**Kick-off: driverless tugger for parts racks**

A logistics integrator that equips car plants wants a driverless tugger: a low robot that finds a wheeled parts rack, couples to it by itself and tows it to the line. It will run under the integrator's own fleet software, with its racks and docks, in place of people who push racks by hand.

- **Volume:** 200 a year.
- **Towing:** 500 kg at 1.4 m/s; 0.3 m/s² on the level, 0.2 m/s² up a 2° slope; 650 N of pull to break a rack away.
- **Running time:** 8 h on a charge, on the move for 40 % of it. The fleet's chargers are 48 V.
- **Racks, which stay as they are:** the foremost member is a steel cross tube, 35 to 70 mm front to back, its underside 145 to 195 mm above the floor. A rack may rest 80 kg on us. It must follow at up to 50° to either side.
- **Size:** within 1,650 x 900 x 800 mm over everything, and 300 kg, for the plants' goods lifts.
- **Floor:** dry coated concrete, with hollows up to 8 mm deep under a wheel.
- **People** walk in the same aisles: ISO 3691-4 applies.
- **Docks:** three sprung brushes, 10 mm wide, at 385, 440 and 495 mm above the floor, 290 mm right of our centre line; 20 A. We may arrive 12 mm off.
- **Service:** two people change the battery with hand tools and leave drive and coupling in place. After a fault, one person must be able to part it from its rack and push it clear.
- **Cost:** 20,000 euros to make.

We are a sheet-metal and machining shop. No single tool may cost more than 15,000 euros, and assembly is a cell of two people.

The designer's answer:

## What the rack asks of the tyres

I take rolling resistance as 2 % and the robot as 270 kg.

- Rack on the level: 500 × (0.3 + 0.2) = 250 N. On the slope: 500 × (0.2 + 0.34 + 0.2) = 370 N.
- Robot and rack on the slope: 770 × 0.74 = 570 N at the tyres.
- Breaking away: 650 N, plus 54 N to roll the robot, is about 700 N.
- At the hook: 80 kg, or 785 N, far behind the wheels.

Breaking away sizes the drive. The hook's weight sizes the frame and the balance.

## Taking hold of a rack that may not be changed

| Choice | Option | Verdict |
|---|---|---|
| Coupling | Carrier that drives under the rack | Everything must fit under 145 mm, with floor clearance; flat motors and a flat battery break the cost aim |
| | Pin and eye | Every rack needs an eye |
| | **Clamp on the cross tube** | Chosen |
| Drive | One steered drive wheel | At a friction of 0.45 one tyre must carry 700 / 0.45 = 1,560 N, and it needs a steering drive |
| | **Two driven wheels, steered by their speeds** | Chosen; four castors carry the rest |
| Wheel mounting | Rigid | Hangs between the castors over an 8 mm hollow |
| | **Sprung arm** | Chosen; about 11 mm each way |

## Loading the tyres without loading the robot

Each 180 mm wheel sits on a trailing arm, 195 mm behind its pivot. Two springs of 155 N press on the arm's tail, 335 mm from the pivot: 310 × 335 / 195 = 533 N at the wheel. With the drive unit's own weight that is about 667 N.

The pivot lies only 62 mm above the floor, so each newton of traction adds 62 / 195 = 0.32 N of wheel load. Breaking away gives 667 + 62 / 195 × 350 = 778 N a wheel, and needs a friction of 700 / 1,556 = 0.45. Braking takes load off at the same rate.

| Each wheel | Needs | Has |
|---|---|---|
| Torque | 350 N × 0.09 m = 32 N m | 2.4 × 20 × 0.9 = 43 N m |
| Speed | 1.4 m/s | 3,000 / 20 = 150 rpm, 1.41 m/s |

The motor is a bought 750 W servo with a brake. The 20:1 planetary reducer carries the wheel on its own bearings. Each drive is limited to 420 N at the tyre, so that a wheel doesn't spin in a bend.

## The coupler: under, up, shut

- **Lift, 120 mm.** On a level floor the lowered hook's top is at 135 mm and passes under the lowest tube. Raised, the rods' tops reach 213 mm. The self-locking actuator (1,500 N) holds 785 N and about 200 N of coupler. Its foot stands on a load pin, so the lift stops when it touches the tube.
- **Rails.** The load hangs about 490 mm behind the actuator. With the coupler's weight that is some 430 N m over carriages 90 mm apart: 2.4 kN on each of four and about 3.3 kN when braking, against a rating of 17.8 kN.
- **Pivot, ±60°.** 785 N × 0.302 m = 237 N m on two 30205 taper roller bearings: about 6 kN each, and 9 kN when braking. A spring centres the arm, and a brake holds it straight when no rack is on.
- **Pitch, 5° down and 4° up.** The tube can float 23 and 18 mm on a rubber buffer where a slope begins or ends. Under the full 80 kg the buffer gives way, and the clamp rests on its lower stop.
- **Clamp.** The mouth closes from 80 to 30 mm. The pull goes straight into the hook and two 20 mm rods; the 2 kN actuator only resists braking, at most the 550 N of the tyres' stopping ramp. In the rods, 785 N × 0.153 m / 2 over 785 mm³ gives 76 MPa.

At 60° the deepest tube still passes the deck's corner by 13 mm, which sets the coupler's length.

## Keeping the nose down

The hook's load tips the robot about the rear castors: 785 N × 0.455 m = 357 N m, and 392 N m just after reversing, while the castors still point the other way. The drive springs push up at the axle and tip it the same way, so its own weight can't be relied on. I place the rear castors as far aft as the skirt allows, and stack nine 20 mm steel plates in the nose: 81 kg × 9.81 × 0.795 m = 632 N m.

A rack that breaks away just after reversing sets the plates' size. Were they 20 mm shorter, almost nothing would hold the front castors down with 80 kg on the hook and the full 650 N, and just after reversing the nose would rise, and the front scanner's plane with it: the rear castors then bear 44 mm further forward, which takes (2,450 + 785 − 1,556) × 0.044 = 74 N m. The hood has room for barely two more plates, so all nine reach back almost to the hatch. Those 20 mm add 19 kg × 9.81 × 0.71 m = 132 N m, and leave 132 − 74 = 58 N m to hold the nose down on a level floor. Both rear castors 8 mm down use that up: the drive springs push about 155 N harder, × 0.378 m = 59 N m. A tenth plate on longer studs must add 9 kg × 9.81 × 0.75 m = 66 N m; to be tested with 80 kg on the hook.

## Seeing people

One safety scanner stands in the nose and two in the tail, because a single rear one would be blind behind the coupler. Their plane is 190 mm up. The waist of the body is drawn in at that height to let them see. Rubber safety edges run round both ends. They give 12 mm to stop in, enough for 0.1 m/s only, so at speed the scanners do the work.

## Making 200 a year without big tools

An injection mould for a hood 760 mm wide costs many times the tooling limit, so the large covers are vacuum formed and routed. The frame is laser-cut plate and square tube, welded in a jig: no castings and no press tools.

| Pieces | Material | Process | What it asks of the shape |
|---|---|---|---|
| Floor, bridges, skirt, deck, tow wall, ribs | S235, 3 to 6 mm | Laser, brake or rolls, weld | Flat blanks, bend reliefs |
| Upper frame | S235 square tube, 30 mm | Saw, bend, weld | One bend radius |
| Swing arms, yoke, jaw, hook | S355, 15 and 20 mm | Laser, then mill the seats | Seats cut in one set-up |
| Carriage plate, rear plate | 6061 | Laser, drill or mill | Flat plates |
| Clamp body, slider, pivot housing | 6061 | Mill | Corners to suit the cutters |
| Pivot shaft | 42CrMo4 | Turn, grind | All seats in one holding |
| Wheels | 6061 hub, TPU tread | Turn, overmould | Tread parted at its crown |
| Hood, rims, waist and tail covers | ABS | Vacuum form, rout | Draft: 1° on the hood's walls, 3° on the other covers |
| Charging contacts | Copper | Turn | Round |

Motors, reducers, actuators, rails, castors, scanners, battery, servo drives and safety controller are bought.

## Cables, assembly and service

The motors' power and encoder cables stay low in the chassis, with a loop at each swing arm. Thirty-five cables rise to the control tray and snap into a comb. The coupler's leads unplug at the tow wall.

The cell welds and coats the chassis, then fits castors, drives, power parts and sensors. The welded towing module bolts onto four posts. Covers, wheels, ballast and the bench-built coupler follow, then controls, battery and hood. The battery lifts out by two handles through a hatch in the deck, once the hood and one strap are off.

## Check against the brief

Two changes are not yet in the model: the tenth ballast plate, and the brake release that works without the robot's battery.

| Target | Verdict |
|---|---|
| 500 kg, both accelerations, 650 N | Met by calculation; friction to be tested on the customer's floors |
| 1.4 m/s | Met, 1.41 |
| 8 h at 48 V | To be tested: 1,920 Wh allows 240 W; rolling takes 154 N × 1.4 m/s × 0.4 = 86 W, or 96 W through the reducers, and the electronics are rated at 118 W with a rack on. The 26 W left must cover starts, wheel brakes and all other losses; a larger battery or thriftier electronics must be worked out |
| Tube 35 to 70, at 145 to 195 mm | Met, also with our castors in a hollow. On a level floor there are 10 mm under the lowest tube and 18 mm at the highest. With both rear castors 8 mm down, the clamp sinks 8 × 1.25 / 0.75 = 13 mm; with both front ones down, it rises 8 × 0.53 / 0.75 = 6 mm. A start 5 mm higher and a lift of 100 mm would leave 5 and 3 mm, which a hollow uses up. The price is ground clearance: 43 mm under the lowered coupler's screw heads |
| 80 kg on the hook | Strength not shown: the pivot shaft bears 237 N m / 1,534 mm³ = 154 MPa at its 25 mm seat, and braking, the shoulder's notch and fatigue must be worked out. Balance met by calculation on a level floor, with 58 N m to spare when a rack breaks away just after reversing, but in a hollow only with the tenth plate; to be tested |
| 50° to either side | Swing met, 60°. Not met for 0.2 m/s² up the slope at 50°: the outer tyre needs 370 × (cos 50° / 2 + sin 50° × 0.575 / 0.71) + 100 = 448 N, and is limited to 420. Nor met for breaking away with 650 N at 50°, which takes 639 N there. To be asked of the integrator: may racks break away only when nearly straight, and speed up on the slope at 50° by only 0.15 m/s²? |
| 1,650 x 900 x 800 mm | Met: 1,488 x 786 x 686 |
| 300 kg | Met by estimate: the parts add up to about 272, or 281 with the tenth ballast plate; to be weighed |
| 8 mm hollows | Travel met, about 11. In the hollow the springs press 156 N less, so breaking away needs a friction of 350 / 622 = 0.56; if the floors give less, the springs must be softer |
| ISO 3691-4 | To be tested; the safety functions' performance levels must be worked out first |
| Docks, 12 mm off | Met, 14 |
| Battery change | Met: 25 kg, and 340 mm wide in a hatch of 420 |
| Part and push clear | Met while power and safety controller work. Without power, a hexagon key opens the clamp and lowers the lift, but the wheel brakes need a charger on the hand socket. Not met in an aisle, then: before release both brakes need a release that works only while held, without the robot's battery or safety controller. Still to be worked out are what lifts them, by hand or from a supply of its own, and what keeps it from lifting them under way; to be tested with the battery out |
| 20,000 euros | Not costed; formed covers, welded plate and bought drives serve it. Before release I need a priced parts list, the cell's hours, and quotes for the hood's and tread's tools against 15,000 euros |

**Trade-offs I accept**

- The clamp's mouth is open from above, as it must be to take a tube. It is guarded by interlock: the rear scanners must see nobody, and a switch must feel steel against the hook. With the mode key turned, only the scanners guard it; whether that is enough stays open until the risks are assessed.
- The ballast is dead weight, and costs running time.

design.py (build123d, millimetres) builds the pieces and their assembly, and ends with product, the parts list, where each made piece names the folder of its shop programs. Its other words: bodies: what moves as one, the first standing still; joins: how the copies of a body hold; joints: a tree, each at 0 in the pose drawn; stops: copies that meet at the end of a range; couples: gears, screws, belts and cables; rolls: how it runs on the floor; springs: their two ends; cables: drawn only; order: each copy with the way it comes from, and how far; show: about six seconds of the product at work; along: threaded on before the wire is fixed; window: a spring in windows of both bodies; bends: pressed aside as the other moves; carries: the load of its use; yearly: how many are made in a year; spec: the ratings, loads, sizes and flows of such a product; drives: what moves each axis; tools: tool points with their payload; unit: two parts of one bought reducer or screw. Part 1 of 6:

FILE: design.py
"""Driverless tugger: a differential-drive chassis under a towing module with a lifting, pivoting frame clamp.

The nose points to -y, the left side is +x, and the origin lies on the floor under the drive axle.
"""

import contextlib
import functools
import math

from build123d import *


def sin(degrees):
    return math.sin(math.radians(degrees))


def cos(degrees):
    return math.cos(math.radians(degrees))


def tan(degrees):
    return math.tan(math.radians(degrees))


SIDES = (1, -1)
UP, DOWN, FORE, AFT, LEFT, RIGHT = (0, 0, 1), (0, 0, -1), (0, -1, 0), (0, 1, 0), (1, 0, 0), (-1, 0, 0)
ON = (Align.CENTER, Align.CENTER, Align.MIN)
UNDER = (Align.CENTER, Align.CENTER, Align.MAX)
PITCH = {2.5: 0.45, 3: 0.5, 4: 0.7, 5: 0.8, 6: 1, 8: 1.25, 10: 1.5, 12: 1.75}
TAP_DRILL = {3: 2.5, 4: 3.3, 5: 4.2, 6: 5, 8: 6.8, 10: 8.5, 12: 10.2}
CLEAR = {3: 3.4, 4: 4.5, 5: 5.5, 6: 6.6, 8: 9, 10: 11, 12: 13.5}
LEAD_IN = 0.5  # chamfer on bores, seats and shaft ends
EDGE_BREAK = 0.4  # on cut edges that a hand meets: milled on the large plates, tumbled on the smaller pieces
FINGER = 25  # ISO 13854 gap that doesn't crush a finger

# ---------------------------------------------------------------- sizes: outline of the chassis
HALF, NOSE = 375, 517  # half the width and half the length, at the rim's lower edge
BOW, CORNER, FLAT = 635, 88, 8  # radius of the ends and of the corners, and the flat between them
BOW_CENTRE = BOW - NOSE
BOW_ANGLE = math.degrees(math.asin((HALF - CORNER) / math.hypot(BOW - CORNER, FLAT)) - math.atan2(FLAT, BOW - CORNER))
RIM_Z, RIM_TOP, RIM_END, RIM_WALL, RIM_EDGE, RIM_DRAFT = 48, 150, 108, 4, 12, 3
RIM_FLANGE, RIM_RELIEF = 60, (352, 190)  # the top flange, cut back over the suspension
RIM_NOTCH = (110, 90)  # in that flange, round each rear scanner
FASCIA_HALF, FASCIA_TOP, FASCIA_RADIUS = 290, 105, 4.5
DIP_HALF, DIP_MOUTH, DIP_Z = 75, 112, 82
CREASE_Z, CREASE_HIGH, CREASE_ANGLES, SIDE_LINE_Z, SIDE_LINE_HIGH, SIDE_LINE_START = 121, 8, (11, 30), 78, 4, 215
CREASE_DEEP, CREASE_RUN_OUT = 1.5, 80  # depth of both, and the diameter in which they run out
WINDOW, WINDOW_Z, PANE, PANE_GAP = (84, 40), 115, 3, 0.2
LENS_END, LENS_HIGH, LENS_PROUD, LENS_FOOT, LENS_POCKET = 222, 20, 1, 22, 5
LENS_NOTCH_Y, LENS_NOTCH_Z = 0.5 - LENS_END, RIM_Z + LENS_HIGH + 0.5
LENS_SCREW_ANGLE, LENS_THREAD = 28.6, (4, 8)  # on the bow
BUMPER_Z, BUMPER_HIGH, BUMPER_PROUD, BUMPER_END = 20, 26, 18, 112  # it leads the lenses by 17: 3 to switch, and 12 to stop a cart from 0.1 m/s
COVER_WALL, COVER_INSET, COVER_DRAFT, COVER_EDGE, COVER_TOP = 3, 15, 3, 9, 246
STEP_INSET, STEP_START, STEP_SHIFT, STEP_HIGH = 20, 116, 12, 30  # the raised rear of the waist cover
NECK = [(195, -335), (350, -155), (350, -108), (322, -108), (322, 108), (350, 108), (350, 290), (215, 342)]
NECK_CORNER, NECK_FLANGE = 12, 18
WHEEL_GAP = (326, 104)  # where the cover gives way to a wheel
COVER_SEAM, COVER_HOLE = 1, 7.5  # the halves part in the middle; the holes let the plastic grow
END_COVERS, END_COVER_CORNER = {-1: (135, 352), 1: (262, 347)}, 10  # nose cover and tail cover, which come off for the scanners: half the width, and where each starts

# ---------------------------------------------------------------- sizes: chassis frame
FLOOR_Z, FLOOR_T = 30, 6
FLOOR_TOP = FLOOR_Z + FLOOR_T
SKIRT_INSET, SKIRT_T, SKIRT_Z, SKIRT_LOW, SKIRT_TOP, SKIRT_END = 12, 3, 25, 82, 140, 104
GRILLE_ANGLE, GRILLE_Z, GRILLE_PITCH, GRILLE_SLOTS = 20, 87, 11, (48, 70, 48)
PROBE_ANGLES, PROBE_Z = (-21, -24.5), 66  # service holes in the fascia
LIGHT_LEAD_Y, EDGE_LEAD_Y, EDGE_LEAD_Z, LEAD_HOLE, LEAD_BORE = 252, 266, 44, 12.7, 9.5  # the leads pass with their plugs on
FIT_UP = 0.2  # gap of a welded seam
GEAR_CUT, WHEEL_CUT, ARM_CUT = (208, 66), (272, 112), (28, 222)  # cut-outs under the reducer, the wheel and the swing arm
BAY_WINDOW, TAIL_WINDOW, TAIL_WINDOW_Y = (330, 126), (190, 180), 380  # they keep the floor plate light behind the axle
CASTOR_X, CASTOR_Y, CASTOR_WELL, WELD_NUT_HOLE = 225, 350, 130, 10.5  # the hole centres the collar of a DIN 929 nut
REAR_CASTOR_X, REAR_CASTOR_Y, REAR_BRIDGE_HALF = 185, 400, 252  # as far aft as the skirt allows, since the hook's load tips the chassis about these
BRIDGE_Z, BRIDGE_T, BRIDGE_HALF, BRIDGE_SPAN, BRIDGE_BEND = 108, 6, 270, 164, 8
BRIDGE_TOP = BRIDGE_Z + BRIDGE_T
BRIDGE_NOTCH = (119, 305)  # between the rear bridge's wings
BAY_X, BAY_Y, BAY_T, BAY_HIGH, BAY_BEND = 203, 64, 4, 56, 4
BAY_END = CASTOR_Y - BRIDGE_SPAN / 2 - BRIDGE_T
POST_X, POST_Y, POST_D, POST_THREAD, POST_ACCESS = 140, 300, 30, (10, 20), 22
STATIC_STRAP_Y = 48
SIDE_PILLARS, CORNER_PILLARS, END_PILLARS = [[(side * x, -y) for side in SIDES] for x, y in ((335, 280), (314, 374), (110, 456))]
PILLARS = SIDE_PILLARS + CORNER_PILLARS + END_PILLARS
PILLAR_HIGH = RIM_TOP - RIM_WALL - FLOOR_TOP

# ---------------------------------------------------------------- sizes: drive wheels and suspension
WHEEL_D, WHEEL_W, WHEEL_X = 180, 50, 355
AXLE_Z = WHEEL_D / 2
TREAD_T, TREAD_CROWN, TREAD_EDGE = 8, 0.6, 3
HUB_D, HUB_BORE, HUB_RECESS, HUB_DISH, HUB_WEB = WHEEL_D - 2 * TREAD_T, 40, 144, 12, 16  # 40 H7 spigot
CAP_D, CAP_T, CAP_SPACER = 152, 2, 20
WHEEL_PCD, WHEEL_SCREWS = 63, 6  # six M8 on the reducer's output flange
HUB_X = WHEEL_X - WHEEL_W / 2 + HUB_DISH
ARM_X, ARM_T, ARM_LENGTH, ARM_EYE, ARM_RING = 302, 20, 195, 32, 64
ARM_PIN_Z, PIN_ACCESS = 62, 30  # trailing arms on low pivots: each newton that a wheel pulls adds 0.32 to its load
ARM_PIVOT = Vector(-ARM_LENGTH, ARM_PIN_Z - AXLE_Z)
ARM_WINDOW, ARM_WINDOW_AT = (76, 40), 118
TAIL_START, TAIL_END, TAIL_LOW, TAIL_HIGH = 105, 164, -12, 34  # from the axle
REDUCER_PILOT, REDUCER_PCD, REDUCER_SCREWS, RATIO = 95, 109, 8, 20
TUBE_D, TUBE_SHOULDER, TUBE_BORE, TUBE_LONG, TUBE_PRESS = 40, 46, 23, 88.4, 0.05
PIN_D, PIN_PLAY, PIN_LONG, PIN_GROOVE = 20, 0.04, 117, (19, 1.3)  # DIN 471 grooves
CLEVIS_SPAN, CLEVIS_T, CLEVIS_W = 92, 8, 50
SHIM = 0.5  # under each circlip, picked to suit the cheeks as they are welded
SPRING_Y, SPRING_X, SPRING_OD, SPRING_WIRE = 140, 26, 28, 3
SPRING_COILS, SPRING_FITTED, SPRING_FREE = 16, 90, 137  # 155 N each as fitted, which puts 667 N on each drive wheel at rest and 778 at full pull
PRELOAD_SPACER = (8.4, 16, 5)  # on each rod, picked from 0 to 8 high with the wheel on a scale: 11 N a millimetre
SHELF, SHELF_T, SHELF_SCREW, SHELF_THREAD, SPRING_BRIDGE = (88, 48), 8, 12, (8, 16), (84, 32)
ROD_D, ROD_COLLAR, ROD_COLLAR_HIGH, ROD_THREAD = 16, 25, 14, (8, 18)
BUFFER_D, BUFFER_HIGH, BUFFER_STUD = 20, 25, 8
SHELF_TOP = AXLE_Z + TAIL_LOW
SPRING_TOP = SHELF_TOP + SPRING_FITTED
ROD_HIGH = SPRING_TOP - PRELOAD_SPACER[2] - FLOOR_TOP
RISE, DROOP = 3.1, 3.3  # degrees of the arm: 11 mm at the wheel

# ---------------------------------------------------------------- sizes: what the chassis carries
BATTERY, BATTERY_Y, BATTERY_PLUG_Z = (340, 188, 190), -164, 190
BATTERY_PLUGS = {"plus": 128, "dock plus": 72, "dock pilot": 36, "data": -37, "dock minus": -72, "cable charge": -100, "minus": -128}
BATTERY_HANDLE, BATTERY_HANDLE_D, BATTERY_HANDLE_Y = (132, 57), 14, 62  # two bars with 118 x 50 of room for a hand
STRAP_T, STRAP_W, STRAP_FOOT, STRAP_SCREW = 2, 60, 196, (186, 18)
FOAM, FOAM_T, FOAM_GAP, FOAM_X = 50, 6, 4, 135  # pads under the strap, squeezed by a third
SLIDE_PAD_T = 3  # pads beside the battery, which leave it 1 mm to slide in
DRIVE_TRAY, DRIVE_TRAY_T, DRIVE_TRAY_Y, DRIVE_TRAY_SCREWS = (384, 176), 6, 167, (364, 156)
BAY_FLOOR = FLOOR_TOP + DRIVE_TRAY_T
SERVO_DRIVE, SERVO_DRIVE_AT = (140, 80, 36), (92, 140)
CONTACTOR_AT, CONTACTOR_D, CONTACTOR_HIGH, CONTACTOR_FOOT, CONTACTOR_STUD = (48, 222), 54, 62, 68, 14
FUSE, FUSE_AT, FUSE_STUDS = (56, 26, 28), (135, 198), (-18, 18)
RESISTOR_AT = (FUSE_AT[0], 230)  # the precharge resistor, and opposite it the brake chopper
BAR_STUDS = (-21, -7, 7, 21)
SCANNER_Z, SCANNER, SCANNER_HIGH, SCANNER_HEAD = 123, 80, 95, 74  # scan plane at 190, under the top of ISO 3691-4's lying test piece
SCANNER_Y, REAR_SCANNER_Y = 415, 394  # one in the nose; one over each rear castor, where it sees what the coupler hides from the other
SCANNER_FEET, SCANNER_SCREWS, SCANNER_HOLE = (102, 48, 4), (92, 36), SCANNER_HEAD + 4
BRACKET, BRACKET_T, BRACKET_FRONT, BRACKET_NOTCH = (134, 84), 6, -35, (80, 24)  # the notch clears a castor's weld nuts
BRACKET_SCREW, BRACKET_JACKS = (58, 19), 44  # on each side a screw draws the bracket down between two set screws, which level the scan plane
CAMERA, CAMERA_HOLES, CAMERA_LEAD_SLOT, NOSE_CAMERA_Y = (90, 25, 25), 70, (40, 12), 475
STAND_T, STAND_HIGH, STAND_FOOT, STAND_SCREW = 3, 94, 32, (30, 21)  # the nose camera's bracket
CHARGE_AT, CHARGE_FLANGE, CHARGE_BOSS, CHARGE_SCREW_X = (-290, 440), (196, 56, 10), (160, 50, 12), 90  # upright in the tow wall: a dock's sprung brushes meet it end on, well over the safety edge
CONTACT_PITCH, CONTACT_D, CONTACT_HIGH, CONTACT_SEAT, CONTACT_THREAD = 55, 40, 8, 4, (5, 12)  # a 10 mm brush may land 15 off the middle, and can't bridge two
CONTACT_SEAT_D, CONTACT_STEM_D, CONTACT_HOLE = CONTACT_D + 0.2, 8, 8.2
CONTACT_FLOOR = CONTACT_SEAT - CHARGE_BOSS[2]
CONTACT_STEM = CHARGE_FLANGE[2] - CONTACT_FLOOR + 0.1
FLOOR_CAMERA, FLOOR_CAMERA_HOLES, FLOOR_EYE = (60, 60, 48), 48, 36
SPEAKER, SPEAKER_RADIUS, SPEAKER_ANGLE, SPEAKER_HOLES = (50, 20, 70), 608, 18.5, 36

# ---------------------------------------------------------------- sizes: towing module
HOOD_HALF, HOOD_FRONT, HOOD_REAR, HOOD_Z, ROOF_Z = 380, -477, 351, 255, 670
HOOD_CORNER, HOOD_SHOULDER, HOOD_EDGE, HOOD_WALL, HOOD_GAP = 160, 65, 14, 3, 1
HOOD_DRAFT = 1  # the walls lean in to leave the forming tool
BROW_Z, BROW_ANGLE = 449, 40
HOOD_SCREW_Z, HOOD_FRONT_SCREWS, HOOD_SIDE_SCREWS = 327, (-170, 170), (-270, 0, 270)
HOOD_HOLE, HOOD_SPACER, FOAM_WASHER = 13, (6.4, 10, 6), (14, 26, 6.4)  # they take up the welded frame's scatter and the plastic's growth
LEDGE, LEDGE_T, LEDGE_LONG, LEDGE_Y = 25, 3, 60, 270  # angles that seat the hood on the hoop
SLOT, SLOT_AT, ROUTED = (100, 22), (-20, 299), 3.5  # camera slot; radius that the router leaves
HANDLE, HANDLE_AT, HANDLE_DEEP, HANDLE_WALL, HANDLE_LIP = (88, 46), (-24, 467), 28, 2, 3.5
NAMEPLATE, NAMEPLATE_T, NAMEPLATE_AT = (168, 71), 1, (-196, 465)
ROOF_STOP, WELL_D, WELL_DEEP, WELL_DRAFT, WELL_EDGE = (218, 308), 70, 16, 10, 7  # the stop buttons stand in wells that open to the rear
HOOD_NOTCH, VENT, VENT_Z, VENT_PITCH, VENT_ROWS = (580, 62), (260, 8), 585, 18, 3  # in the rear wall
PANEL, PANEL_T, PANEL_UP, PANEL_SCREWS, PANEL_OPENING, PANEL_CORNER = (480, 135), 2, 186, (456, 110), (428, 92), 10
KEY_X, RESET_X, STOP_X, CONTROL_HOLE = 180, -103, 105, 22.3  # IEC 60947-5-1 holes of 22.3
CONTROL_NOTCH, CONTROL_NOTCH_AT = (3.3, 3), 11.5  # keeps a switch from turning
DECK_T, DECK_HALF, DECK_FRONT, DECK_REAR, DECK_CHAMFER = 6, 360, -420, 436, 110
DECK_Z = HOOD_Z - DECK_T
HATCH = [(110, -315), (110, -267), (210, -267), (210, 267), (110, 267), (110, 320)]  # battery and drive tray lift out through it
DECK_WINDOW, DECK_WINDOW_X, DECK_WINDOW_YS, DRIVER_HOLE = (70, 160), 285, (-140, 100, 330), 14
EDGE_GUARD, EDGE_GUARD_T = (80, 10), 2  # on the hatch's edges, where cables cross them
EDGE_GUARDS = [(-60, HATCH[0][1]), *[(side * x, y) for x, y in ((50, HATCH[-1][1]), (160, HATCH[-2][1])) for side in SIDES]]
CLIP, CLIP_WINDOW, BUNDLE_X, BUNDLE_CLIP_YS = (34, 12, 12), (28, 8), 230, (-190, -20, 140)  # the nose's leads pass beside the battery, under the deck
WALL_T, WALL_HALF, WALL_FRONT, WALL_Y, WALL_HIGH, WALL_BEND = 4, 354, 354, 430, 300, 6
WALL_RELIEF = WALL_BEND + WALL_T + 3  # where the bends of cheek and flange meet
WALL_NOTCH = 60  # the lift fork runs here
WALL_WINDOW, WALL_WINDOW_Z = (150, 130), 360  # the rear plate shuts it
ISOLATOR_AT, SOCKET_AT, WALL_UNIT, WALL_UNIT_HOLE, WALL_UNIT_SCREWS = (-178, 432), (-178, 342), 68, 52, 54
REAR_CAMERA_AT = (-172, 510)
RELEASE_AT = (388, 515)  # in the wall's right cheek, so that nobody stands between tugger and cart to hold it
KEY_GUIDE, KEY_GUIDE_X, KEY_GUIDE_HOLE = (12, 1.5), 74, 12.2  # a tube leads a 6 x 350 key from the left cheek to the lift's crank
BULKHEADS_AT, BULKHEAD_HOLE = {"clamp": (140, 470), "brake": (170, 470), "encoder": (200, 470), "hook": (155, 420)}, 16.3  # the coupler's leads unplug here
TUBE, TUBE_WALL, TUBE_CORNER = 30, 2, 4  # square tube of the upper frame
HOOP_INSET, HOOP_BEND, HOOP_END = 24, 140, 325
HOOP_X, HOOP_Y = HOOD_HALF - HOOP_INSET, HOOD_FRONT + HOOP_INSET
OUTRIGGER_YS, OUTRIGGER_X, LEG_X, RIVET_HOLE = (-30, 225), 215, 300, 9
OUTRIGGER_LONG = HOOP_X - TUBE / 2 - OUTRIGGER_X
RIB_X, RIB_T, RIB_FRONT, RIB_KNEE, RIB_RELIEF = 225, 4, -315, 360, 8
LEG_HIGH = HOOD_SCREW_Z - TUBE / 2 - HOOD_Z
CAMERA_PLATE, CAMERA_PLATE_T = (100, 50), 3
BALLAST = [(80, -392), (80, -432), (240, -432), (300, -400), (330, -347), (330, -327)]  # counterweight: it keeps the front castors down under the hook's load
BALLAST_T, BALLAST_COUNT, BALLAST_STUD_AT, BALLAST_STUD, BALLAST_HOLE = 20, 9, (180, -388), (12, 215), 15  # the studs pass the nuts' locking rings over the thickest coated plates
TRAY, TRAY_T, TRAY_SCREW_X = (560, 305), 4, 255  # it lies behind the battery, which lifts out past it
TRAY_Y, TRAY_Z = sum(OUTRIGGER_YS) / 2, HOOD_SCREW_Z + TUBE / 2 + 1.5
TRAY_TOP = TRAY_Z + TRAY_T
COMPUTER, COMPUTER_AT = (200, 130, 55), (-130, 20)
RADIO, RADIO_AT = (100, 70, 30), (150, -15)
CONVERTER, CONVERTER_AT = (160, 100, 40), (140, 180)
BOARD, BOARD_T, BOARD_AT, BOARD_RISE = (160, 100), 1.6, (150, 75), 10
BOARD_HOLES = [(x, side * (BOARD[1] / 2 - 5)) for x in (5 - BOARD[0] / 2, 0, BOARD[0] / 2 - 5) for side in SIDES]
BOARD_PLUG_Y, BOARD_PLUG_PITCH, BOARD_STOP_PLUG = 38, 24, (64, 14)  # a row of six plugs along each long edge, and one between
DIN_RAIL, DIN_AT, DIN_SCREWS = 260, (-130, 160), 240  # EN 60715 top hat, 35 x 7.5
SAFETY, SAFETY_X, TERMINALS, TERMINALS_X = (135, 100, 80), -170, (88, 50, 42), -56
EAR, EAR_T, PLUG_D, PLUG_HIGH, PLUG_PITCH = 12, 3, 14, 8, 22  # feet and sockets of the bought units
COMB, COMB_T, COMB_PITCH, COMB_SCREWS = (400, 30), 3, 11, (180, -16)  # holds every cable that rises to the tray
COMB_Y = TRAY_Y + TRAY[1] / 2 + COMB_PITCH / 2
RISERS = {"front scanner": 6, "hood camera": 5, "front right light": 4, "rear edge": 4, "rear right light": 4, "right scanner": 6, "converter minus": 4, "right logic": 4,
          "right stop": 5, "right speed": 5, "right release": 4, "rear camera": 5, "right coil": 4, "converter plus": 4, "release button": 5, "floor camera": 5,
          "load pin": 4, "drives": 6, "lift": 5, "clamp": 5, "brake": 4, "left coil": 4, "encoder": 5, "hitch": 5, "hook": 5, "left release": 4, "left speed": 5,
          "left stop": 5, "left logic": 4, "left scanner": 6, "rear left light": 4, "front edge": 4, "front left light": 4, "speaker": 4, "nose camera": 5}  # diameters, from right to left
RISER_X = {name: (k - (len(RISERS) - 1) / 2) * COMB_PITCH for k, name in enumerate(RISERS)}

# ---------------------------------------------------------------- sizes: coupler
LIFT, SWING, CLAMP = 120, 60, 50  # for the cross tube of a rack's base frame, 35 to 70 deep, its underside 145 to 195 above the floor
DIP, RAISE = 5, 4  # degrees by which the clamp floats down and up: 23 and 18 mm at the tube
REAR_PLATE, REAR_PLATE_T, REAR_PLATE_Z = (250, 320), 12, 262
REAR_BOLT_X, REAR_BOLT_ZS = 111, (290, 400, 515)
RAIL_X, RAIL_Z, RAIL_SEAT, RAIL_SEAT_W = 85, 422, 1, 21
RAIL_Y = WALL_Y + REAR_PLATE_T - RAIL_SEAT
BLOCK_ZS = (314, 404)
CARRIAGE, CARRIAGE_T, CARRIAGE_Z = (224, 280), 15, 247
CARRIAGE_Y = RAIL_Y + 30  # height of a size 20 rail with its block
LIFT_Y, FOOT_PIN_Z, ACTUATOR_DEAD = 390, 283, 105  # pin to pin: the stroke and 105
LIFT_PIN_Z = FOOT_PIN_Z + LIFT + ACTUATOR_DEAD
FORK_GAP, FORK_NEAR, FORK_FAR, FORK_TIP, FORK_HOLE = 20.4, 9.4, 13.2, 13, 10.1  # for an ISO 7379 shoulder screw 10 x 30
FORK_W, FORK_ROOT, FORK_HIGH, FORK_SCREW, FORK_THREAD = 44, 14, 30, 11, (8, 18)
LIFT_FORK_LONG, FOOT_FORK_LONG = CARRIAGE_Y - LIFT_Y, FOOT_PIN_Z - HOOD_Z
LOAD_PIN_D, LOAD_PIN_HEAD, LOAD_PIN_FLAG, KEEPER_AT = 9.98, (20, 14), 2, 16  # the lift's foot stands on a load pin; a screw in its flag holds and clocks it
FORK_SLOT, FORK_SLOT_Z = 54, LIFT_PIN_Z - FORK_HIGH / 2 - FINGER
PIVOT_Y, ARM_AXIS_Z = 575, 83
HOUSING_Z, HOUSING_HIGH, HOUSING_HALF, HOUSING_SCREWS = 287, 60, 45, (56, 32)
HOUSING_Y = CARRIAGE_Y + CARRIAGE_T
HOUSING_THREAD, CAP_THREAD, GUIDE_THREAD = (10, 21), (5, 14), (10, 20)
CAP_COUNTERBORE = (10, 6)
BEARING_SEAT, RING_GROOVE = 51.96, (55, 2.15)  # 52 P7 for the cups of 30205 bearings, DIN 472 grooves
LOWER_CONE_Z, UPPER_CONE_Z = HOUSING_Z + 8, HOUSING_Z + HOUSING_HIGH - 2
PIVOT_CAP_D, PIVOT_CAP_HIGH, PIVOT_CAP_BORE, PIVOT_CAP_DEEP, PIVOT_CAP_SPIGOT = 88, 20, 44, 11, 1.5
BRAKE_Z = HOUSING_Z + HOUSING_HIGH + PIVOT_CAP_HIGH
YOKE_TOP, YOKE_T, YOKE_HALF, YOKE_NOSE, YOKE_TAIL, YOKE_CORNER = 245, 15, 46, -57, 55, 15  # nose and tail along the arm, from the pivot
YOKE_Z = YOKE_TOP - YOKE_T
FLANGE_D, FLANGE_T, FLANGE_PCD, SPIGOT_D, SPIGOT_LONG = 70, 12, 50, 25, 5
JOURNAL_D, SEAL_D, BRAKE_SHAFT_D, SHAFT_TOP, THREAD_LONG, NUT_PITCH = 25, 35, 14, BRAKE_Z + 76, 10, 1.5
JOURNAL_PLAY = 0.015  # g6 seats: the load turns with the shaft, so the cones slide on by hand and the nut sets them
KEY, KEY_Z = (5, 16, 3), BRAKE_Z + 15  # DIN 6885 key 5 x 5 x 16, 3 deep in the shaft
STOP_PIN, STOP_SEAT_D, STOP_SLEEVE = (16, 60), 15.97, (15.5, 40, 40)  # dowels in sleeves meet the carriage plate on a lever of 80, and bear 300 N m
STOP_PIN_Y = YOKE_TAIL - STOP_SLEEVE[1] / 2
STOP_PIN_X = (PIVOT_Y - HOUSING_Y - STOP_SLEEVE[1] / 2 + STOP_PIN_Y * cos(SWING)) / sin(SWING)
CENTRING_WIRE, CENTRING_D, CENTRING_COILS, CENTRING_PITCH, CENTRING_BEND, CENTRING_LEG = 4, 46, 5, 4.1, 8, 68
CENTRING_FREE = 35  # degrees of preload: 2.2 N m at the centre and 6 at the stops
DOWEL, DOWEL_SEAT_D = (8, 50), 7.97  # ISO 2338; the spring's legs grip one in the yoke and one in the housing
YOKE_DOWEL_Y, YOKE_DOWEL_DEEP, HOUSING_DOWEL_Y, HOUSING_DOWEL_DEEP = -45, 11, -60, 17  # from the pivot
HANGER_SPAN, HANGER_T, HANGER_CORNER, HANGER_Z, HANGER_WEB = 62, 8, 8, 54, 48
HINGE_Y, HINGE_Z, HINGE_PIN_LONG, STOP_SLOT = 607, 125, 87, 11
BODY_NOSE, BODY_WAIST, BODY_TAIL, BODY_Z, BODY_HIGH, BODY_HALF = 580, 665, 725, 53, 90, 66
BODY_NOSE_HALF = (HANGER_SPAN - CLEVIS_SPAN + TUBE_LONG) / 2  # the bushes' flanges have the same room as on a swing arm
BODY_PIN_Y, BODY_SLOT, BODY_SLOT_Y, EYE_SLOT_Y, EYE_SLOT_HIGH, SLOT_CORNER, MILLED = 614, 45, 622, 594, 43, 9.5, 10.5
PITCH_BUFFER, PITCH_BUFFER_Z, PITCH_BUFFER_SET = (40, 30, 8, 10), 78, 1  # diameter, height and stud; the clamp's own weight squeezes it by 1
HANGER_Y = BODY_NOSE - PITCH_BUFFER[1] + PITCH_BUFFER_SET
GUIDE_X, GUIDE_D, GUIDE_PLAY, GUIDE_SEAT = 50, 20, 0.04, 40
SLIDER_Y, SLIDER_HALF, SLIDER_LONG, SLIDER_POCKET = BODY_TAIL + FINGER + 3, 68, 44, (32, 28)
JAW_Y = SLIDER_Y + SLIDER_LONG
JAW_T, JAW_HALF, JAW_TOP, JAW_LEAD = 15, 72, 52, 12  # jaw and hook alike: their tops above the rods' plane, and the bevels that open the mouth to 110
JAW_SCREW_X, JAW_SINK, JAW_THREAD, WIPER = 24, 18, (8, 18), (32, 5, 8)
PAD, PAD_CROWN, PAD_LONG, PAD_Z, PAD_GROOVE = (20, 6), 10, 136, 28, (20.4, 3)  # the tube rocks on the narrow crowns
JAW_OPEN = 80  # between the pads
HOOK_Y, HOOK_LOW, HOOK_SEAT = JAW_Y + JAW_T + JAW_OPEN + 2 * (PAD[1] - PAD_GROOVE[1]), BODY_Z - ARM_AXIS_Z, 6  # at 60 degrees the deepest tube passes the deck's corner by 13
HOOK_BUMPER, HOOK_BUMPER_HOLE = 40, 18  # depth of the safety bumper behind the hook, which leads in reverse; its holes take the rods' screws
TUBE_SWITCH, TUBE_SWITCH_Z, TUBE_SWITCH_SCREWS = (40, 30, 20), -7, 26  # on the hook's face, 2 under the rods' tops: it sees a steel tube that lies against the hook
DUCT, DUCT_X, DUCT_GROOVE, DUCT_GROOVE_X = (26, 8), 41, (10, 5.5), 36  # takes their leads under the jaw
DUCT_LONG = HOOK_Y + JAW_T - BODY_WAIST
DUCT_SCREW_X, DUCT_SCREW_YS, DUCT_THREAD = 48, (BODY_WAIST + 12, BODY_TAIL - 12, HOOK_Y + JAW_T / 2), (4, 10)
GUIDE_Y = BODY_TAIL - GUIDE_SEAT
GUIDE_LONG = HOOK_Y + HOOK_SEAT - GUIDE_Y
CLAMP_PIN_Y = BODY_PIN_Y + CLAMP + ACTUATOR_DEAD
SHROUD_T, SHROUD_Y, SHROUD_SCREWS, SHROUD_SCREW_Z, SHROUD_THREAD = 2, BODY_TAIL - CLAMP - 5, (10, 34), -17, (4, 9)  # the clamp guard still overlaps the body at full stroke
GUARD, GUARD_T, GUARD_FOOT, GUARD_Y = (96, 56, 115), 1.5, 72, 386


# ---------------------------------------------------------------- shared features
def facing(at, way, across=None):
    """A place whose z axis points along way."""
    return Plane(origin=at, x_dir=across, z_dir=way).location


def astern(x, y, z):
    """A place that looks to the rear, with its y axis up."""
    return facing((x, y, z), AFT, RIGHT)


def abeam(side, x, y=0, z=AXLE_Z):
    """A place that looks out of one side, with its y axis up."""
    return facing((side * x, y, z), (side, 0, 0), (0, side, 0))


def corners(dx, dy):
    return [(sx * dx / 2, sy * dy / 2) for sx in SIDES for sy in SIDES]


def mirrored(half):
    """A closed outline from the corners of its left half."""
    return [*half, *[(-x, y) for x, y in half[::-1]]]


def circle_of(d, count, start=0):
    return [(d / 2 * cos(start + k * 360 / count), d / 2 * sin(start + k * 360 / count)) for k in range(count)]


def turned(profile):
    """The half section of a turned piece, from (diameter, z) corners."""
    with BuildSketch(Plane.XZ) as section:
        Polygon(*[(d / 2, z) for d, z in profile], align=None)
    return section.sketch


@functools.cache
def tapped(d, depth):
    """A blind thread that runs down from z = 0, with three pitches of drilled hole and the drill's point under it."""
    core, floor = TAP_DRILL[d], depth + 3 * PITCH[d]
    with BuildPart() as hole:
        revolve(turned([(0, LEAD_IN), (d, LEAD_IN), (d, -depth), (core, -depth), (core, -floor), (0, -floor - core / 2 / tan(59))]), Axis.Z)
    return hole.part


def folded(path, t, bend):
    """The section of a bent sheet: path is its middle line, bend its inside radius."""
    points = [Vector(p) for p in path]
    ways = [(b - a).normalized() for a, b in zip(points, points[1:])]
    normals = [Vector(-w.Y, w.X) for w in ways]
    mitres = [normals[0], *[(a + b) / (1 + a.dot(b)) for a, b in zip(normals, normals[1:])], normals[-1]]
    with BuildSketch() as section:
        Polygon(*[p - m * t / 2 for p, m in zip(points, mitres)], *[p + m * t / 2 for p, m in zip(points, mitres)][::-1], align=None)
        for point, mitre, a, b in zip(points[1:], mitres[1:], ways, ways[1:]):
            inside = mitre * math.copysign(t / 2, a.cross(b).Z)
            for corner, radius in ((point + inside, bend), (point - inside, bend + t)):
                fillet(section.vertices().sort_by_distance(corner)[0], radius)
    return section.sketch


def on_bow(angle, inset, z):
    """A place on the nose's bow that looks outward, with its y axis up."""
    way = Vector(sin(angle), -cos(angle), 0)
    return facing(Vector(0, BOW_CENTRE, z) + way * (BOW - inset), way, (cos(angle), sin(angle), 0))


def plan(inset, end):
    """The front of the chassis in plan, inset from the rim, as far back as y = end."""
    out, along = Vector(sin(BOW_ANGLE), -cos(BOW_ANGLE)), Vector(cos(BOW_ANGLE), sin(BOW_ANGLE))
    bow_end = Vector(0, BOW_CENTRE) + out * (BOW - inset)
    corner_start = bow_end + along * FLAT
    corner_end = corner_start + (Vector(1, 0) - out) * (CORNER - inset)
    with BuildSketch() as outline:
        with BuildLine():
            ThreePointArc((-bow_end.X, bow_end.Y), (0, inset - NOSE), bow_end)
            for side in SIDES:
                a, b, c = [(side * p.X, p.Y) for p in (bow_end, corner_start, corner_end)]
                Line(a, b)
                RadiusArc(b, c, -side * (CORNER - inset))
                Line(c, (c[0], end))
            Line((inset - HALF, end), (HALF - inset, end))
        make_face()
    return outline.sketch


def band(outer, inner, end):
    """A strip along the front of the chassis, between two insets."""
    with BuildSketch() as strip:
        add(plan(outer, end))
        add(plan(inner, end + 1), mode=Mode.SUBTRACT)
    return strip.sketch


def corner_band(outer, inner, trim=0):
    """The part of such a strip that runs round the left front corner, as long as a light less trim at each end."""
    with BuildSketch() as strip:
        add(band(outer, inner, -LENS_END - trim))
        with Locations((FASCIA_HALF + trim, 0)):
            Rectangle(HALF, 3 * NOSE, align=(Align.MIN, Align.CENTER), mode=Mode.INTERSECT)
    return strip.sketch


def square_tube():
    with BuildSketch() as section:
        RectangleRounded(TUBE, TUBE, TUBE_CORNER)
        RectangleRounded(TUBE - 2 * TUBE_WALL, TUBE - 2 * TUBE_WALL, TUBE_CORNER - TUBE_WALL, mode=Mode.SUBTRACT)
    return section.sketch


def ear_holes(size, at=(0, 0)):
    """The four screw holes in the feet of a bought unit."""
    return [(at[0] + x, at[1] + y) for x, y in corners(size[0] + EAR, size[1] - 2 * EAR)]


def both_ends(points):
    return [*points, *[(-x, -y) for x, y in points]]


# ---------------------------------------------------------------- chassis frame
CASTORS = [(side * x, y) for side in SIDES for x, y in ((REAR_CASTOR_X, REAR_CASTOR_Y), (CASTOR_X, -CASTOR_Y))]
POSTS = corners(2 * POST_X, 2 * POST_Y)
SPRING_RODS = [(side * ARM_X + dx, SPRING_Y) for side in SIDES for dx in (-SPRING_X, SPRING_X)]
STRAP_HOLES = [(x, BATTERY_Y + y) for x, y in corners(2 * STRAP_SCREW[0], 2 * STRAP_SCREW[1])]
DRIVE_TRAY_HOLES = [(x, DRIVE_TRAY_Y + y) for x, y in corners(*DRIVE_TRAY_SCREWS)]
STAND_HOLES = [(side * STAND_SCREW[0], STAND_SCREW[1] - NOSE_CAMERA_Y) for side in SIDES]
FRONT_SCANNERS, REAR_SCANNERS = [(0, -SCANNER_Y)], mirrored([(REAR_CASTOR_X, -REAR_SCANNER_Y)])  # each as if it stood in the nose
SPEAKER_AT = Pos(SPEAKER_RADIUS * sin(SPEAKER_ANGLE), BOW_CENTRE - SPEAKER_RADIUS * cos(SPEAKER_ANGLE), FLOOR_TOP) * Rot(0, 0, SPEAKER_ANGLE)
SPEAKER_SCREWS = [tuple((SPEAKER_AT * Pos(side * SPEAKER_HOLES / 2, 0, 0)).position)[:2] for side in SIDES]
LENS_SCREWS = [on_bow(LENS_SCREW_ANGLE, SKIRT_INSET, RIM_Z + LENS_HIGH / 2), abeam(1, HALF - SKIRT_INSET, -LENS_END - LENS_FOOT / 2, RIM_Z + LENS_HIGH / 2)]


def make_floor_plate():
    with BuildPart() as floor:
        with BuildSketch() as outline:
            add(plan(SKIRT_INSET + SKIRT_T + FIT_UP, 0))
            mirror(about=Plane.XZ)
            for x, half in (GEAR_CUT, WHEEL_CUT):
                with Locations((x + HALF / 2, 0), (-x - HALF / 2, 0)):
                    RectangleRounded(HALF, 2 * half, 10, mode=Mode.SUBTRACT)
            with Locations(*row(2, 0, 2 * ARM_X)):
                RectangleRounded(*ARM_CUT, 6, align=(Align.CENTER, Align.MAX), mode=Mode.SUBTRACT)
            for y, window in ((DRIVE_TRAY_Y, BAY_WINDOW), (TAIL_WINDOW_Y, TAIL_WINDOW)):
                with Locations((0, y)):
                    RectangleRounded(*window, 20, mode=Mode.SUBTRACT)
            with Locations(*CASTORS):
                Circle(CASTOR_WELL / 2, mode=Mode.SUBTRACT)
            with Locations(*POSTS):  # way in for the posts' screws
                Circle(POST_ACCESS / 2, mode=Mode.SUBTRACT)
            Circle(FLOOR_EYE / 2, mode=Mode.SUBTRACT)
            with Locations(*SPRING_RODS):
                Circle(CLEAR[8] / 2, mode=Mode.SUBTRACT)
            with Locations(*corners(FLOOR_CAMERA_HOLES, FLOOR_CAMERA_HOLES), *SPEAKER_SCREWS):
                Circle(CLEAR[4] / 2, mode=Mode.SUBTRACT)
            with Locations(*both_ends(PILLARS)):
                Circle(CLEAR[6] / 2, mode=Mode.SUBTRACT)
            with Locations(*STRAP_HOLES, *DRIVE_TRAY_HOLES, *STAND_HOLES, (0, STATIC_STRAP_Y)):  # M6
                Circle(3, mode=Mode.SUBTRACT)
        extrude(amount=FLOOR_T)
    return floor.part


def castor_holes(x, y):
    """Both bridges are drawn as if they stood in the nose."""
    return [(side * x + dx, dy - y) for side in SIDES for dx, dy in corners(CASTOR_HY, CASTOR_HX)]


def bridge_holes(x, y, scanners):
    with BuildSketch() as holes:
        with Locations(*castor_holes(x, y)):
            Circle(WELD_NUT_HOLE / 2)
        with Locations(*row(2, -POST_Y, 2 * POST_X)):
            Circle(CLEAR[10] / 2)
        with Locations(*scanners):
            with Locations(*mirrored([BRACKET_SCREW])):  # M6
                Circle(3)
    return holes.sketch


def make_castor_bridge():
    half, top = (BRIDGE_SPAN + BRIDGE_T) / 2, BRIDGE_TOP - FLOOR_TOP
    with BuildPart() as bridge:
        with BuildSketch(Plane.YZ):
            with Locations((-CASTOR_Y, 0)):
                add(folded([(-half, 0), (-half, top - BRIDGE_T / 2), (half, top - BRIDGE_T / 2), (half, 0)], BRIDGE_T, BRIDGE_BEND))
        extrude(amount=BRIDGE_HALF, both=True)
        extrude(bridge_holes(CASTOR_X, CASTOR_Y, FRONT_SCANNERS), amount=top, dir=UP, mode=Mode.SUBTRACT)
    return bridge.part


def make_rear_castor_bridge():
    """An angle whose two wings are welded to the skirt."""
    leg, top = -BAY_END - BRIDGE_T / 2, BRIDGE_TOP - FLOOR_TOP
    with BuildPart() as bridge:
        with BuildSketch(Plane.YZ):
            add(folded([(leg, 0), (leg, top - BRIDGE_T / 2), (-NOSE, top - BRIDGE_T / 2)], BRIDGE_T, BRIDGE_BEND))
        extrude(amount=REAR_BRIDGE_HALF, both=True)
        with BuildSketch():
            add(plan(SKIRT_INSET + SKIRT_T + FIT_UP, 0))
            with Locations((0, -BRIDGE_NOTCH[1])):
                RectangleRounded(2 * BRIDGE_NOTCH[0], NOSE, 15, align=(Align.CENTER, Align.MAX), mode=Mode.SUBTRACT)
            add(bridge_holes(REAR_CASTOR_X, REAR_CASTOR_Y, REAR_SCANNERS), mode=Mode.SUBTRACT)
        extrude(amount=top + 1, mode=Mode.INTERSECT)
    return bridge.part


def make_bay_wall():
    leg = BAY_Y - BAY_END
    with BuildPart() as wall:
        extrude(folded([(-BAY_X, leg), (-BAY_X, 0), (BAY_X, 0), (BAY_X, leg)], BAY_T, BAY_BEND), amount=BAY_HIGH, dir=UP)
    return wall.part


def make_skirt():
    """Rolled strip round each end: it stiffens the floor, carries bumper and lights, and is the black fascia."""
    with BuildPart() as skirt:
        with BuildSketch(Plane.XY.offset(SKIRT_Z)):
            add(band(SKIRT_INSET, SKIRT_INSET + SKIRT_T, -SKIRT_END))
        extrude(amount=SKIRT_TOP - SKIRT_Z)
        for side in SIDES:  # low along the sides
            with Locations(on_bow(side * BOW_ANGLE, 0, SKIRT_LOW)):
                with Locations((side * (FLAT + NOSE) / 2, 0, 0)):
                    Box(NOSE, SKIRT_TOP, 2 * NOSE, align=(Align.CENTER, Align.MIN, Align.CENTER), mode=Mode.SUBTRACT)
        with BuildSketch(Plane(on_bow(0, 0, WINDOW_Z))):
            RectangleRounded(WINDOW[0] - 6, WINDOW[1] - 6, 4)
        for row, length in enumerate(GRILLE_SLOTS):
            with BuildSketch(Plane(on_bow(GRILLE_ANGLE, 0, GRILLE_Z + (row - 1) * GRILLE_PITCH))):
                SlotOverall(length, 6)
        for angle in PROBE_ANGLES:
            with BuildSketch(Plane(on_bow(angle, 0, PROBE_Z))):
                Circle(5.5)
        extrude(amount=-30, mode=Mode.SUBTRACT)
        for side in SIDES:
            with Locations(on_bow(side * LENS_SCREW_ANGLE, 0, RIM_Z + LENS_HIGH / 2), abeam(side, HALF, -LENS_END - LENS_FOOT / 2, RIM_Z + LENS_HIGH / 2)):
                Hole(CLEAR[4] / 2, 30)
            with Locations(abeam(side, HALF, -LIGHT_LEAD_Y, RIM_Z + LENS_HIGH / 2)):
                Hole(LEAD_HOLE / 2, 30)
            with Locations(abeam(side, HALF, -ARM_LENGTH, ARM_PIN_Z)):  # way in for an arm's pin
                Hole(PIN_ACCESS / 2, 30)
        with Locations(abeam(1, HALF, -EDGE_LEAD_Y, EDGE_LEAD_Z)):
            Hole(LEAD_HOLE / 2, 30)
    return skirt.part


def make_clevis_cheek():
    """Two stand on the floor plate for each swing arm. The origin lies on the pin, and y runs up."""
    with BuildPart() as cheek:
        with BuildSketch():
            Circle(CLEVIS_W / 2)
            Rectangle(CLEVIS_W, ARM_PIN_Z - FLOOR_TOP, align=(Align.CENTER, Align.MAX))
            Circle(PIN_D / 2, mode=Mode.SUBTRACT)  # reamed in line after welding
        extrude(amount=CLEVIS_T)
    return cheek.part


POST_HIGH = DECK_Z - BRIDGE_TOP


def make_waist_post():
    with BuildPart() as post:
        Cylinder(POST_D / 2, POST_HIGH, align=ON)
        chamfer(post.edges().filter_by(GeomType.CIRCLE), LEAD_IN)
        with Locations(facing((0, 0, POST_HIGH), UP), facing((0, 0, 0), DOWN)):
            add(tapped(*POST_THREAD), mode=Mode.SUBTRACT)
    return post.part


# ---------------------------------------------------------------- suspension and wheels
REDUCER_HOLES = circle_of(REDUCER_PCD, REDUCER_SCREWS, 180 / REDUCER_SCREWS)
WHEEL_HOLES = circle_of(WHEEL_PCD, WHEEL_SCREWS)
SHELF_HOLES = [(SPRING_Y + side * SHELF_SCREW, TAIL_LOW, ARM_T / 2) for side in SIDES]


def make_swing_arm():
    """The same plate on both sides. Its x runs aft from the axle, its y up."""
    ahead = ARM_PIVOT.normalized()
    with BuildPart() as arm:
        with BuildSketch() as outline:
            flanks = [ahead.rotate(Axis.Z, -side * math.degrees(math.acos((ARM_RING - ARM_EYE) / ARM_PIVOT.length))) for side in SIDES]
            nose = [ARM_PIVOT + out * ARM_EYE for out in flanks]
            ring = [out * ARM_RING for out in flanks]
            with BuildLine():
                ThreePointArc(nose[0], ARM_PIVOT + ahead * ARM_EYE, nose[1])
                for a, b, y in zip(nose, ring, (TAIL_HIGH, TAIL_LOW)):
                    turn = math.degrees(math.atan2(y, TAIL_START) + math.copysign(math.acos(ARM_RING / math.hypot(TAIL_START, y)), y))
                    leave = (ARM_RING * cos(turn), ARM_RING * sin(turn))
                    Line(a, b)
                    RadiusArc(b, leave, math.copysign(ARM_RING, y))
                    FilletPolyline(leave, (TAIL_START, y), (TAIL_END, y), radius=15)
                Line((TAIL_END, TAIL_LOW), (TAIL_END, TAIL_HIGH))
            make_face()
            Circle(REDUCER_PILOT / 2, mode=Mode.SUBTRACT)
            with Locations(ARM_PIVOT):
                Circle(TUBE_D / 2, mode=Mode.SUBTRACT)
        extrude(amount=ARM_T)
        chamfer(arm.edges().filter_by(GeomType.CIRCLE).filter_by(lambda e: e.is_closed), LEAD_IN)
        with BuildSketch():
            with Locations(ahead * ARM_WINDOW_AT):
                SlotOverall(*ARM_WINDOW, rotation=math.degrees(math.atan(ahead.Y / ahead.X)))
        extrude(amount=ARM_T, mode=Mode.SUBTRACT)
        with Locations(*REDUCER_HOLES):  # M6
            Hole(3)
        with Locations(*[facing(at, FORE) for at in SHELF_HOLES]):
            add(tapped(*SHELF_THREAD), mode=Mode.SUBTRACT)
    return arm.part


def arm_tube_profile():
    """Outside, from the end that is pressed through the arm: a relieved length, the seat, the shoulder."""
    end, c = TUBE_LONG / 2, LEAD_IN
    return [(TUBE_D - 1 - 2 * c, end), (TUBE_D - 1, end - c), (TUBE_D - 1, ARM_T / 2 + 2), (TUBE_D + TUBE_PRESS, ARM_T / 2), (TUBE_D + TUBE_PRESS, -ARM_T / 2),
            (TUBE_SHOULDER, -ARM_T / 2), (TUBE_SHOULDER, c - end), (TUBE_SHOULDER - 2 * c, -end)]


def make_arm_tube():
    end, c = TUBE_LONG / 2, LEAD_IN
    with BuildPart() as tube:
        revolve(turned([*arm_tube_profile(), (TUBE_BORE + 2 * c, -end), (TUBE_BORE, c - end), (TUBE_BORE, end - c), (TUBE_BORE + 2 * c, end)]), Axis.Z)
    return tube.part


PIN_SHOULDER = CLEVIS_SPAN / 2 + CLEVIS_T + SHIM + 0.1  # inner flank of each circlip groove


def grooved_pin(long, shoulder):
    with BuildPart() as pin:
        Cylinder((PIN_D - PIN_PLAY) / 2, long)
        chamfer(pin.edges().filter_by(GeomType.CIRCLE), LEAD_IN)
        with BuildSketch(Plane.XZ):
            with Locations(*[(PIN_GROOVE[0] / 2, side * (shoulder + PIN_GROOVE[1] / 2)) for side in SIDES]):
                Rectangle(2, PIN_GROOVE[1], align=(Align.MIN, Align.CENTER))
        revolve(axis=Axis.Z, mode=Mode.SUBTRACT)
    return pin.part


def make_arm_pin():
    return grooved_pin(PIN_LONG, PIN_SHOULDER)


def make_spring_shelf():
    with BuildPart() as shelf:
        with BuildSketch():
            RectangleRounded(*SHELF, 8)
            with GridLocations(2 * SPRING_X, 1, 2, 1):  # the rods pass with room for the arm's swing
                SlotOverall(ROD_D + 6, ROD_D + 2, rotation=90, mode=Mode.SUBTRACT)
            with GridLocations(1, 2 * SHELF_SCREW, 1, 2):
                Circle(CLEAR[8] / 2, mode=Mode.SUBTRACT)
        extrude(amount=SHELF_T)
    return shelf.part


def make_spring_bridge():
    with BuildPart() as bridge:
        with BuildSketch():
            RectangleRounded(*SPRING_BRIDGE, 12)
            with GridLocations(2 * SPRING_X, 1, 2, 1):
                Circle(CLEAR[8] / 2, mode=Mode.SUBTRACT)
            Circle(3, mode=Mode.SUBTRACT)  # M6 for the buffer
        extrude(amount=SHELF_T)
    return bridge.part


def spring_rod_profile():
    c = LEAD_IN
    return [(ROD_D - 2 * c, ROD_HIGH), (ROD_D, ROD_HIGH - c), (ROD_D, ROD_COLLAR_HIGH), (ROD_COLLAR, ROD_COLLAR_HIGH), (ROD_COLLAR, c), (ROD_COLLAR - 2 * c, 0)]


def make_spring_rod():
    """Guides a spring; its collar ends the arm's droop."""
    with BuildPart() as rod:
        revolve(turned([(0, ROD_HIGH), *spring_rod_profile(), (0, 0)]), Axis.Z)
        with Locations(facing((0, 0, ROD_HIGH), UP), facing((0, 0, 0), DOWN)):
            add(tapped(*ROD_THREAD), mode=Mode.SUBTRACT)
    return rod.part


def make_spring():
    with BuildPart() as spring:
        Cylinder(SPRING_OD / 2, SPRING_FITTED, align=ON)
        Hole(SPRING_OD / 2 - SPRING_WIRE)
    return spring.part


HUB_FRONT = WHEEL_W - HUB_DISH
HUB_OUTER_HOLLOW = [(CAP_D + 0.6, HUB_FRONT), (CAP_D + 0.6, HUB_FRONT - CAP_T), (HUB_RECESS, HUB_FRONT - CAP_T), (HUB_RECESS, HUB_WEB)]
HUB_INNER_HOLLOW = [(HUB_RECESS, -HUB_DISH), (HUB_RECESS, 0), (HUB_BORE + 2 * LEAD_IN, 0), (HUB_BORE, LEAD_IN), (HUB_BORE, HUB_WEB)]

def make_wheel_hub():
    """z = 0 is the face that bears on the reducer's flange."""
    with BuildPart() as hub:
        revolve(turned([(HUB_D, -HUB_DISH), (HUB_D, HUB_FRONT), *HUB_OUTER_HOLLOW, *HUB_INNER_HOLLOW[::-1]]), Axis.Z)
        with Locations(*WHEEL_HOLES):
            Hole(CLEAR[8] / 2)
    return hub.part


def make_tread():
    """Polyurethane, moulded on the hub's blasted and primed rim, crowned from the parting in its middle."""
    half = WHEEL_W / 2
    with BuildPart() as tread:
        revolve(turned([(HUB_D, -half), (WHEEL_D - 2 * TREAD_CROWN, -half), (WHEEL_D, 0), (WHEEL_D - 2 * TREAD_CROWN, half), (HUB_D, half)]), Axis.Z)
        fillet(tread.edges().filter_by(GeomType.CIRCLE).group_by(SortBy.RADIUS)[1], TREAD_EDGE)
    return tread.part


def make_wheel_cap():
    with BuildPart() as cap:
        Cylinder(CAP_D / 2, CAP_T, align=ON)
        Hole(CLEAR[6] / 2)
    return cap.part


# ---------------------------------------------------------------- fittings of the chassis
def make_battery_strap():
    x, top = (BATTERY[0] + STRAP_T) / 2 + STRAP_T, BATTERY[2] + FOAM_GAP + STRAP_T / 2
    with BuildPart() as strap:
        with BuildSketch(Plane.XZ):
            add(folded([(-STRAP_FOOT, STRAP_T / 2), (-x, STRAP_T / 2), (-x, top), (x, top), (x, STRAP_T / 2), (STRAP_FOOT, STRAP_T / 2)], STRAP_T, STRAP_T))
        extrude(amount=STRAP_W / 2, both=True)
        with Locations(*corners(2 * STRAP_SCREW[0], 2 * STRAP_SCREW[1])):
            Hole(CLEAR[6] / 2)
    return strap.part


SERVO_DRIVES = [(side * SERVO_DRIVE_AT[0], SERVO_DRIVE_AT[1]) for side in SIDES]
CONTACTORS = [(side * CONTACTOR_AT[0], CONTACTOR_AT[1]) for side in SIDES]
BAR_AT, CHOPPER_AT = [(-x, y) for x, y in (FUSE_AT, RESISTOR_AT)]
BAY_UNIT_HOLES = [*[p for at in SERVO_DRIVES for p in ear_holes(SERVO_DRIVE, at)],
                  *[(x + side * CONTACTOR_FOOT / 2, y) for x, y in (*CONTACTORS, FUSE_AT, BAR_AT, RESISTOR_AT, CHOPPER_AT) for side in SIDES]]


def make_drive_tray():
    """Shuts the floor plate's window, and gives the servo drives' heat to the plate and to the air under it."""
    with BuildPart() as tray:
        with BuildSketch():
            RectangleRounded(*DRIVE_TRAY, 8)
            with Locations(*corners(*DRIVE_TRAY_SCREWS)):
                Circle(CLEAR[6] / 2, mode=Mode.SUBTRACT)
            with Locations(*[(x, y - DRIVE_TRAY_Y) for x, y in BAY_UNIT_HOLES]):  # M4
                Circle(2, mode=Mode.SUBTRACT)
        extrude(amount=DRIVE_TRAY_T)
    return tray.part


JACKS = [(x, BRACKET_SCREW[1] + y) for x, y in corners(2 * BRACKET_SCREW[0], BRACKET_JACKS)]
CONTACTS = [(k * CONTACT_PITCH, 0) for k in (1, 0, -1)]  # plus, pilot, minus


def make_scanner_bracket():
    """A flat plate that stands on four set screws. Its origin lies under the scanner's middle."""
    with BuildPart() as bracket:
        with BuildSketch():
            with Locations((0, BRACKET_FRONT)):
                RectangleRounded(*BRACKET, 8, align=(Align.CENTER, Align.MIN))
            with Locations((0, BRACKET_NOTCH[1])):
                RectangleRounded(BRACKET_NOTCH[0], BRACKET[1], 8, align=(Align.CENTER, Align.MIN), mode=Mode.SUBTRACT)
            for holes, d in ((mirrored([BRACKET_SCREW]), CLEAR[6]), (JACKS, 6), (corners(*SCANNER_SCREWS), 4)):  # 6: M6, 4: M4
                with Locations(*holes):
                    Circle(d / 2, mode=Mode.SUBTRACT)
        extrude(amount=BRACKET_T)
    return bracket.part


def camera_openings():
    with BuildSketch() as openings:
        SlotOverall(*CAMERA_LEAD_SLOT)
        with GridLocations(CAMERA_HOLES, 1, 2, 1):
            Circle(CLEAR[4] / 2)
    return openings.sketch


def make_camera_bracket():
    """Stands on the floor plate behind the nose window. y = 0 is the face that carries the camera."""
    t = STAND_T
    with BuildPart() as bracket:
        with BuildSketch(Plane.YZ):
            add(folded([(t / 2, STAND_HIGH), (t / 2, t / 2), (STAND_FOOT, t / 2)], t, t))
        extrude(amount=CAMERA[0] / 2, both=True)
        with BuildSketch(Plane(astern(0, 0, WINDOW_Z - FLOOR_TOP))):
            add(camera_openings())
        extrude(amount=t, mode=Mode.SUBTRACT)
        with Locations(*row(2, STAND_SCREW[1], 2 * STAND_SCREW[0])):
            Hole(CLEAR[6] / 2)
    return bracket.part


def block_outline(size):
    with BuildSketch() as outline:
        RectangleRounded(*size[:2], 3)
    return outline.sketch


def make_charging_block():
    """Its flange lies inside the tow wall, with the terminals open on its back; its boss reaches out through the wall."""
    with BuildPart() as block:
        extrude(block_outline(CHARGE_FLANGE), amount=CHARGE_FLANGE[2])
        extrude(block_outline(CHARGE_BOSS), amount=-CHARGE_BOSS[2])
        with Locations(*[facing((x, y, -CHARGE_BOSS[2]), DOWN) for x, y in CONTACTS]):
            CounterBoreHole(CONTACT_HOLE / 2, CONTACT_SEAT_D / 2, CONTACT_SEAT)
        with GridLocations(2 * CHARGE_SCREW_X, 1, 2, 1):
            Hole(CLEAR[5] / 2)
    return block.part


def make_charging_contact():
    """Its stem reaches through the block, so that the screw clamps the cable's lug to copper and not to plastic."""
    with BuildPart() as contact:
        Cylinder(CONTACT_D / 2, CONTACT_HIGH, align=ON)
        chamfer(contact.edges().filter_by(GeomType.CIRCLE), LEAD_IN)
        Cylinder(CONTACT_STEM_D / 2, CONTACT_STEM, align=UNDER)
        with Locations(facing((0, 0, -CONTACT_STEM), DOWN)):
            add(tapped(*CONTACT_THREAD), mode=Mode.SUBTRACT)
    return contact.part


# ---------------------------------------------------------------- covers of the chassis
def make_light_lens():
    """One shape for all four corners: turned over, it gives the other hand. z = 0 is its middle."""
    with BuildPart() as lens:
        with BuildSketch() as outline:
            add(corner_band(-LENS_PROUD, SKIRT_INSET))
            add(corner_band(SKIRT_INSET - LENS_POCKET, SKIRT_INSET + 1, LENS_FOOT), mode=Mode.SUBTRACT)  # room for the light strip
            fillet(outline.vertices().sort_by(Axis.X)[0], 1)
        extrude(amount=LENS_HIGH / 2, both=True)
        with Locations(*[Pos(0, 0, -RIM_Z - LENS_HIGH / 2) * at * Rot(180, 0, 0) for at in LENS_SCREWS]):
            add(tapped(*LENS_THREAD), mode=Mode.SUBTRACT)
    return lens.part


@functools.cache
def rim_body(inset=0, below=0):
    with BuildPart() as body:
        with BuildSketch(Plane.XY.offset(RIM_Z - below)):
            add(plan(inset - below * tan(RIM_DRAFT), 40 - RIM_END))
        extrude(amount=RIM_TOP - inset - RIM_Z + below)
        draft(body.faces().filter_by(Axis.Z, reverse=True), Plane.XY.offset(RIM_Z - below), RIM_DRAFT)
        fillet(body.edges().group_by(Axis.Z)[-1].filter_by(lambda e: e.center().Y < -RIM_END), RIM_EDGE - inset)
    return body.part


def rim_opening():
    with BuildSketch() as opening:
        add(plan(RIM_FLANGE, 0))
        RectangleRounded(2 * RIM_RELIEF[0], 2 * RIM_RELIEF[1], 10)
        fillet(opening.vertices().filter_by(lambda v: abs(v.Y + RIM_RELIEF[1]) < 0.1 and abs(v.X) < HALF - RIM_FLANGE + 1), 10)
        with Locations(*REAR_SCANNERS):
            RectangleRounded(*RIM_NOTCH, 10)
    return opening.sketch


def fascia_opening():
    half = [(FASCIA_HALF, RIM_Z - 10), (FASCIA_HALF, FASCIA_TOP), (DIP_MOUTH, FASCIA_TOP), (DIP_HALF, DIP_Z)]
    with BuildSketch() as opening:
        Polygon(*mirrored(half), align=None)
        fillet(opening.vertices().filter_by(lambda v: abs(v.X) < FASCIA_HALF - 1), 15)
        fillet(opening.vertices().filter_by(lambda v: abs(v.X) > FASCIA_HALF - 1 and v.Y > RIM_Z), FASCIA_RADIUS)
    return opening.sketch


def crease_reach(z):
    """How far outside the rim's lower edge the middle of a crease's run-out lies."""
    return CREASE_RUN_OUT / 2 - CREASE_DEEP - (z - RIM_Z) * tan(RIM_DRAFT)
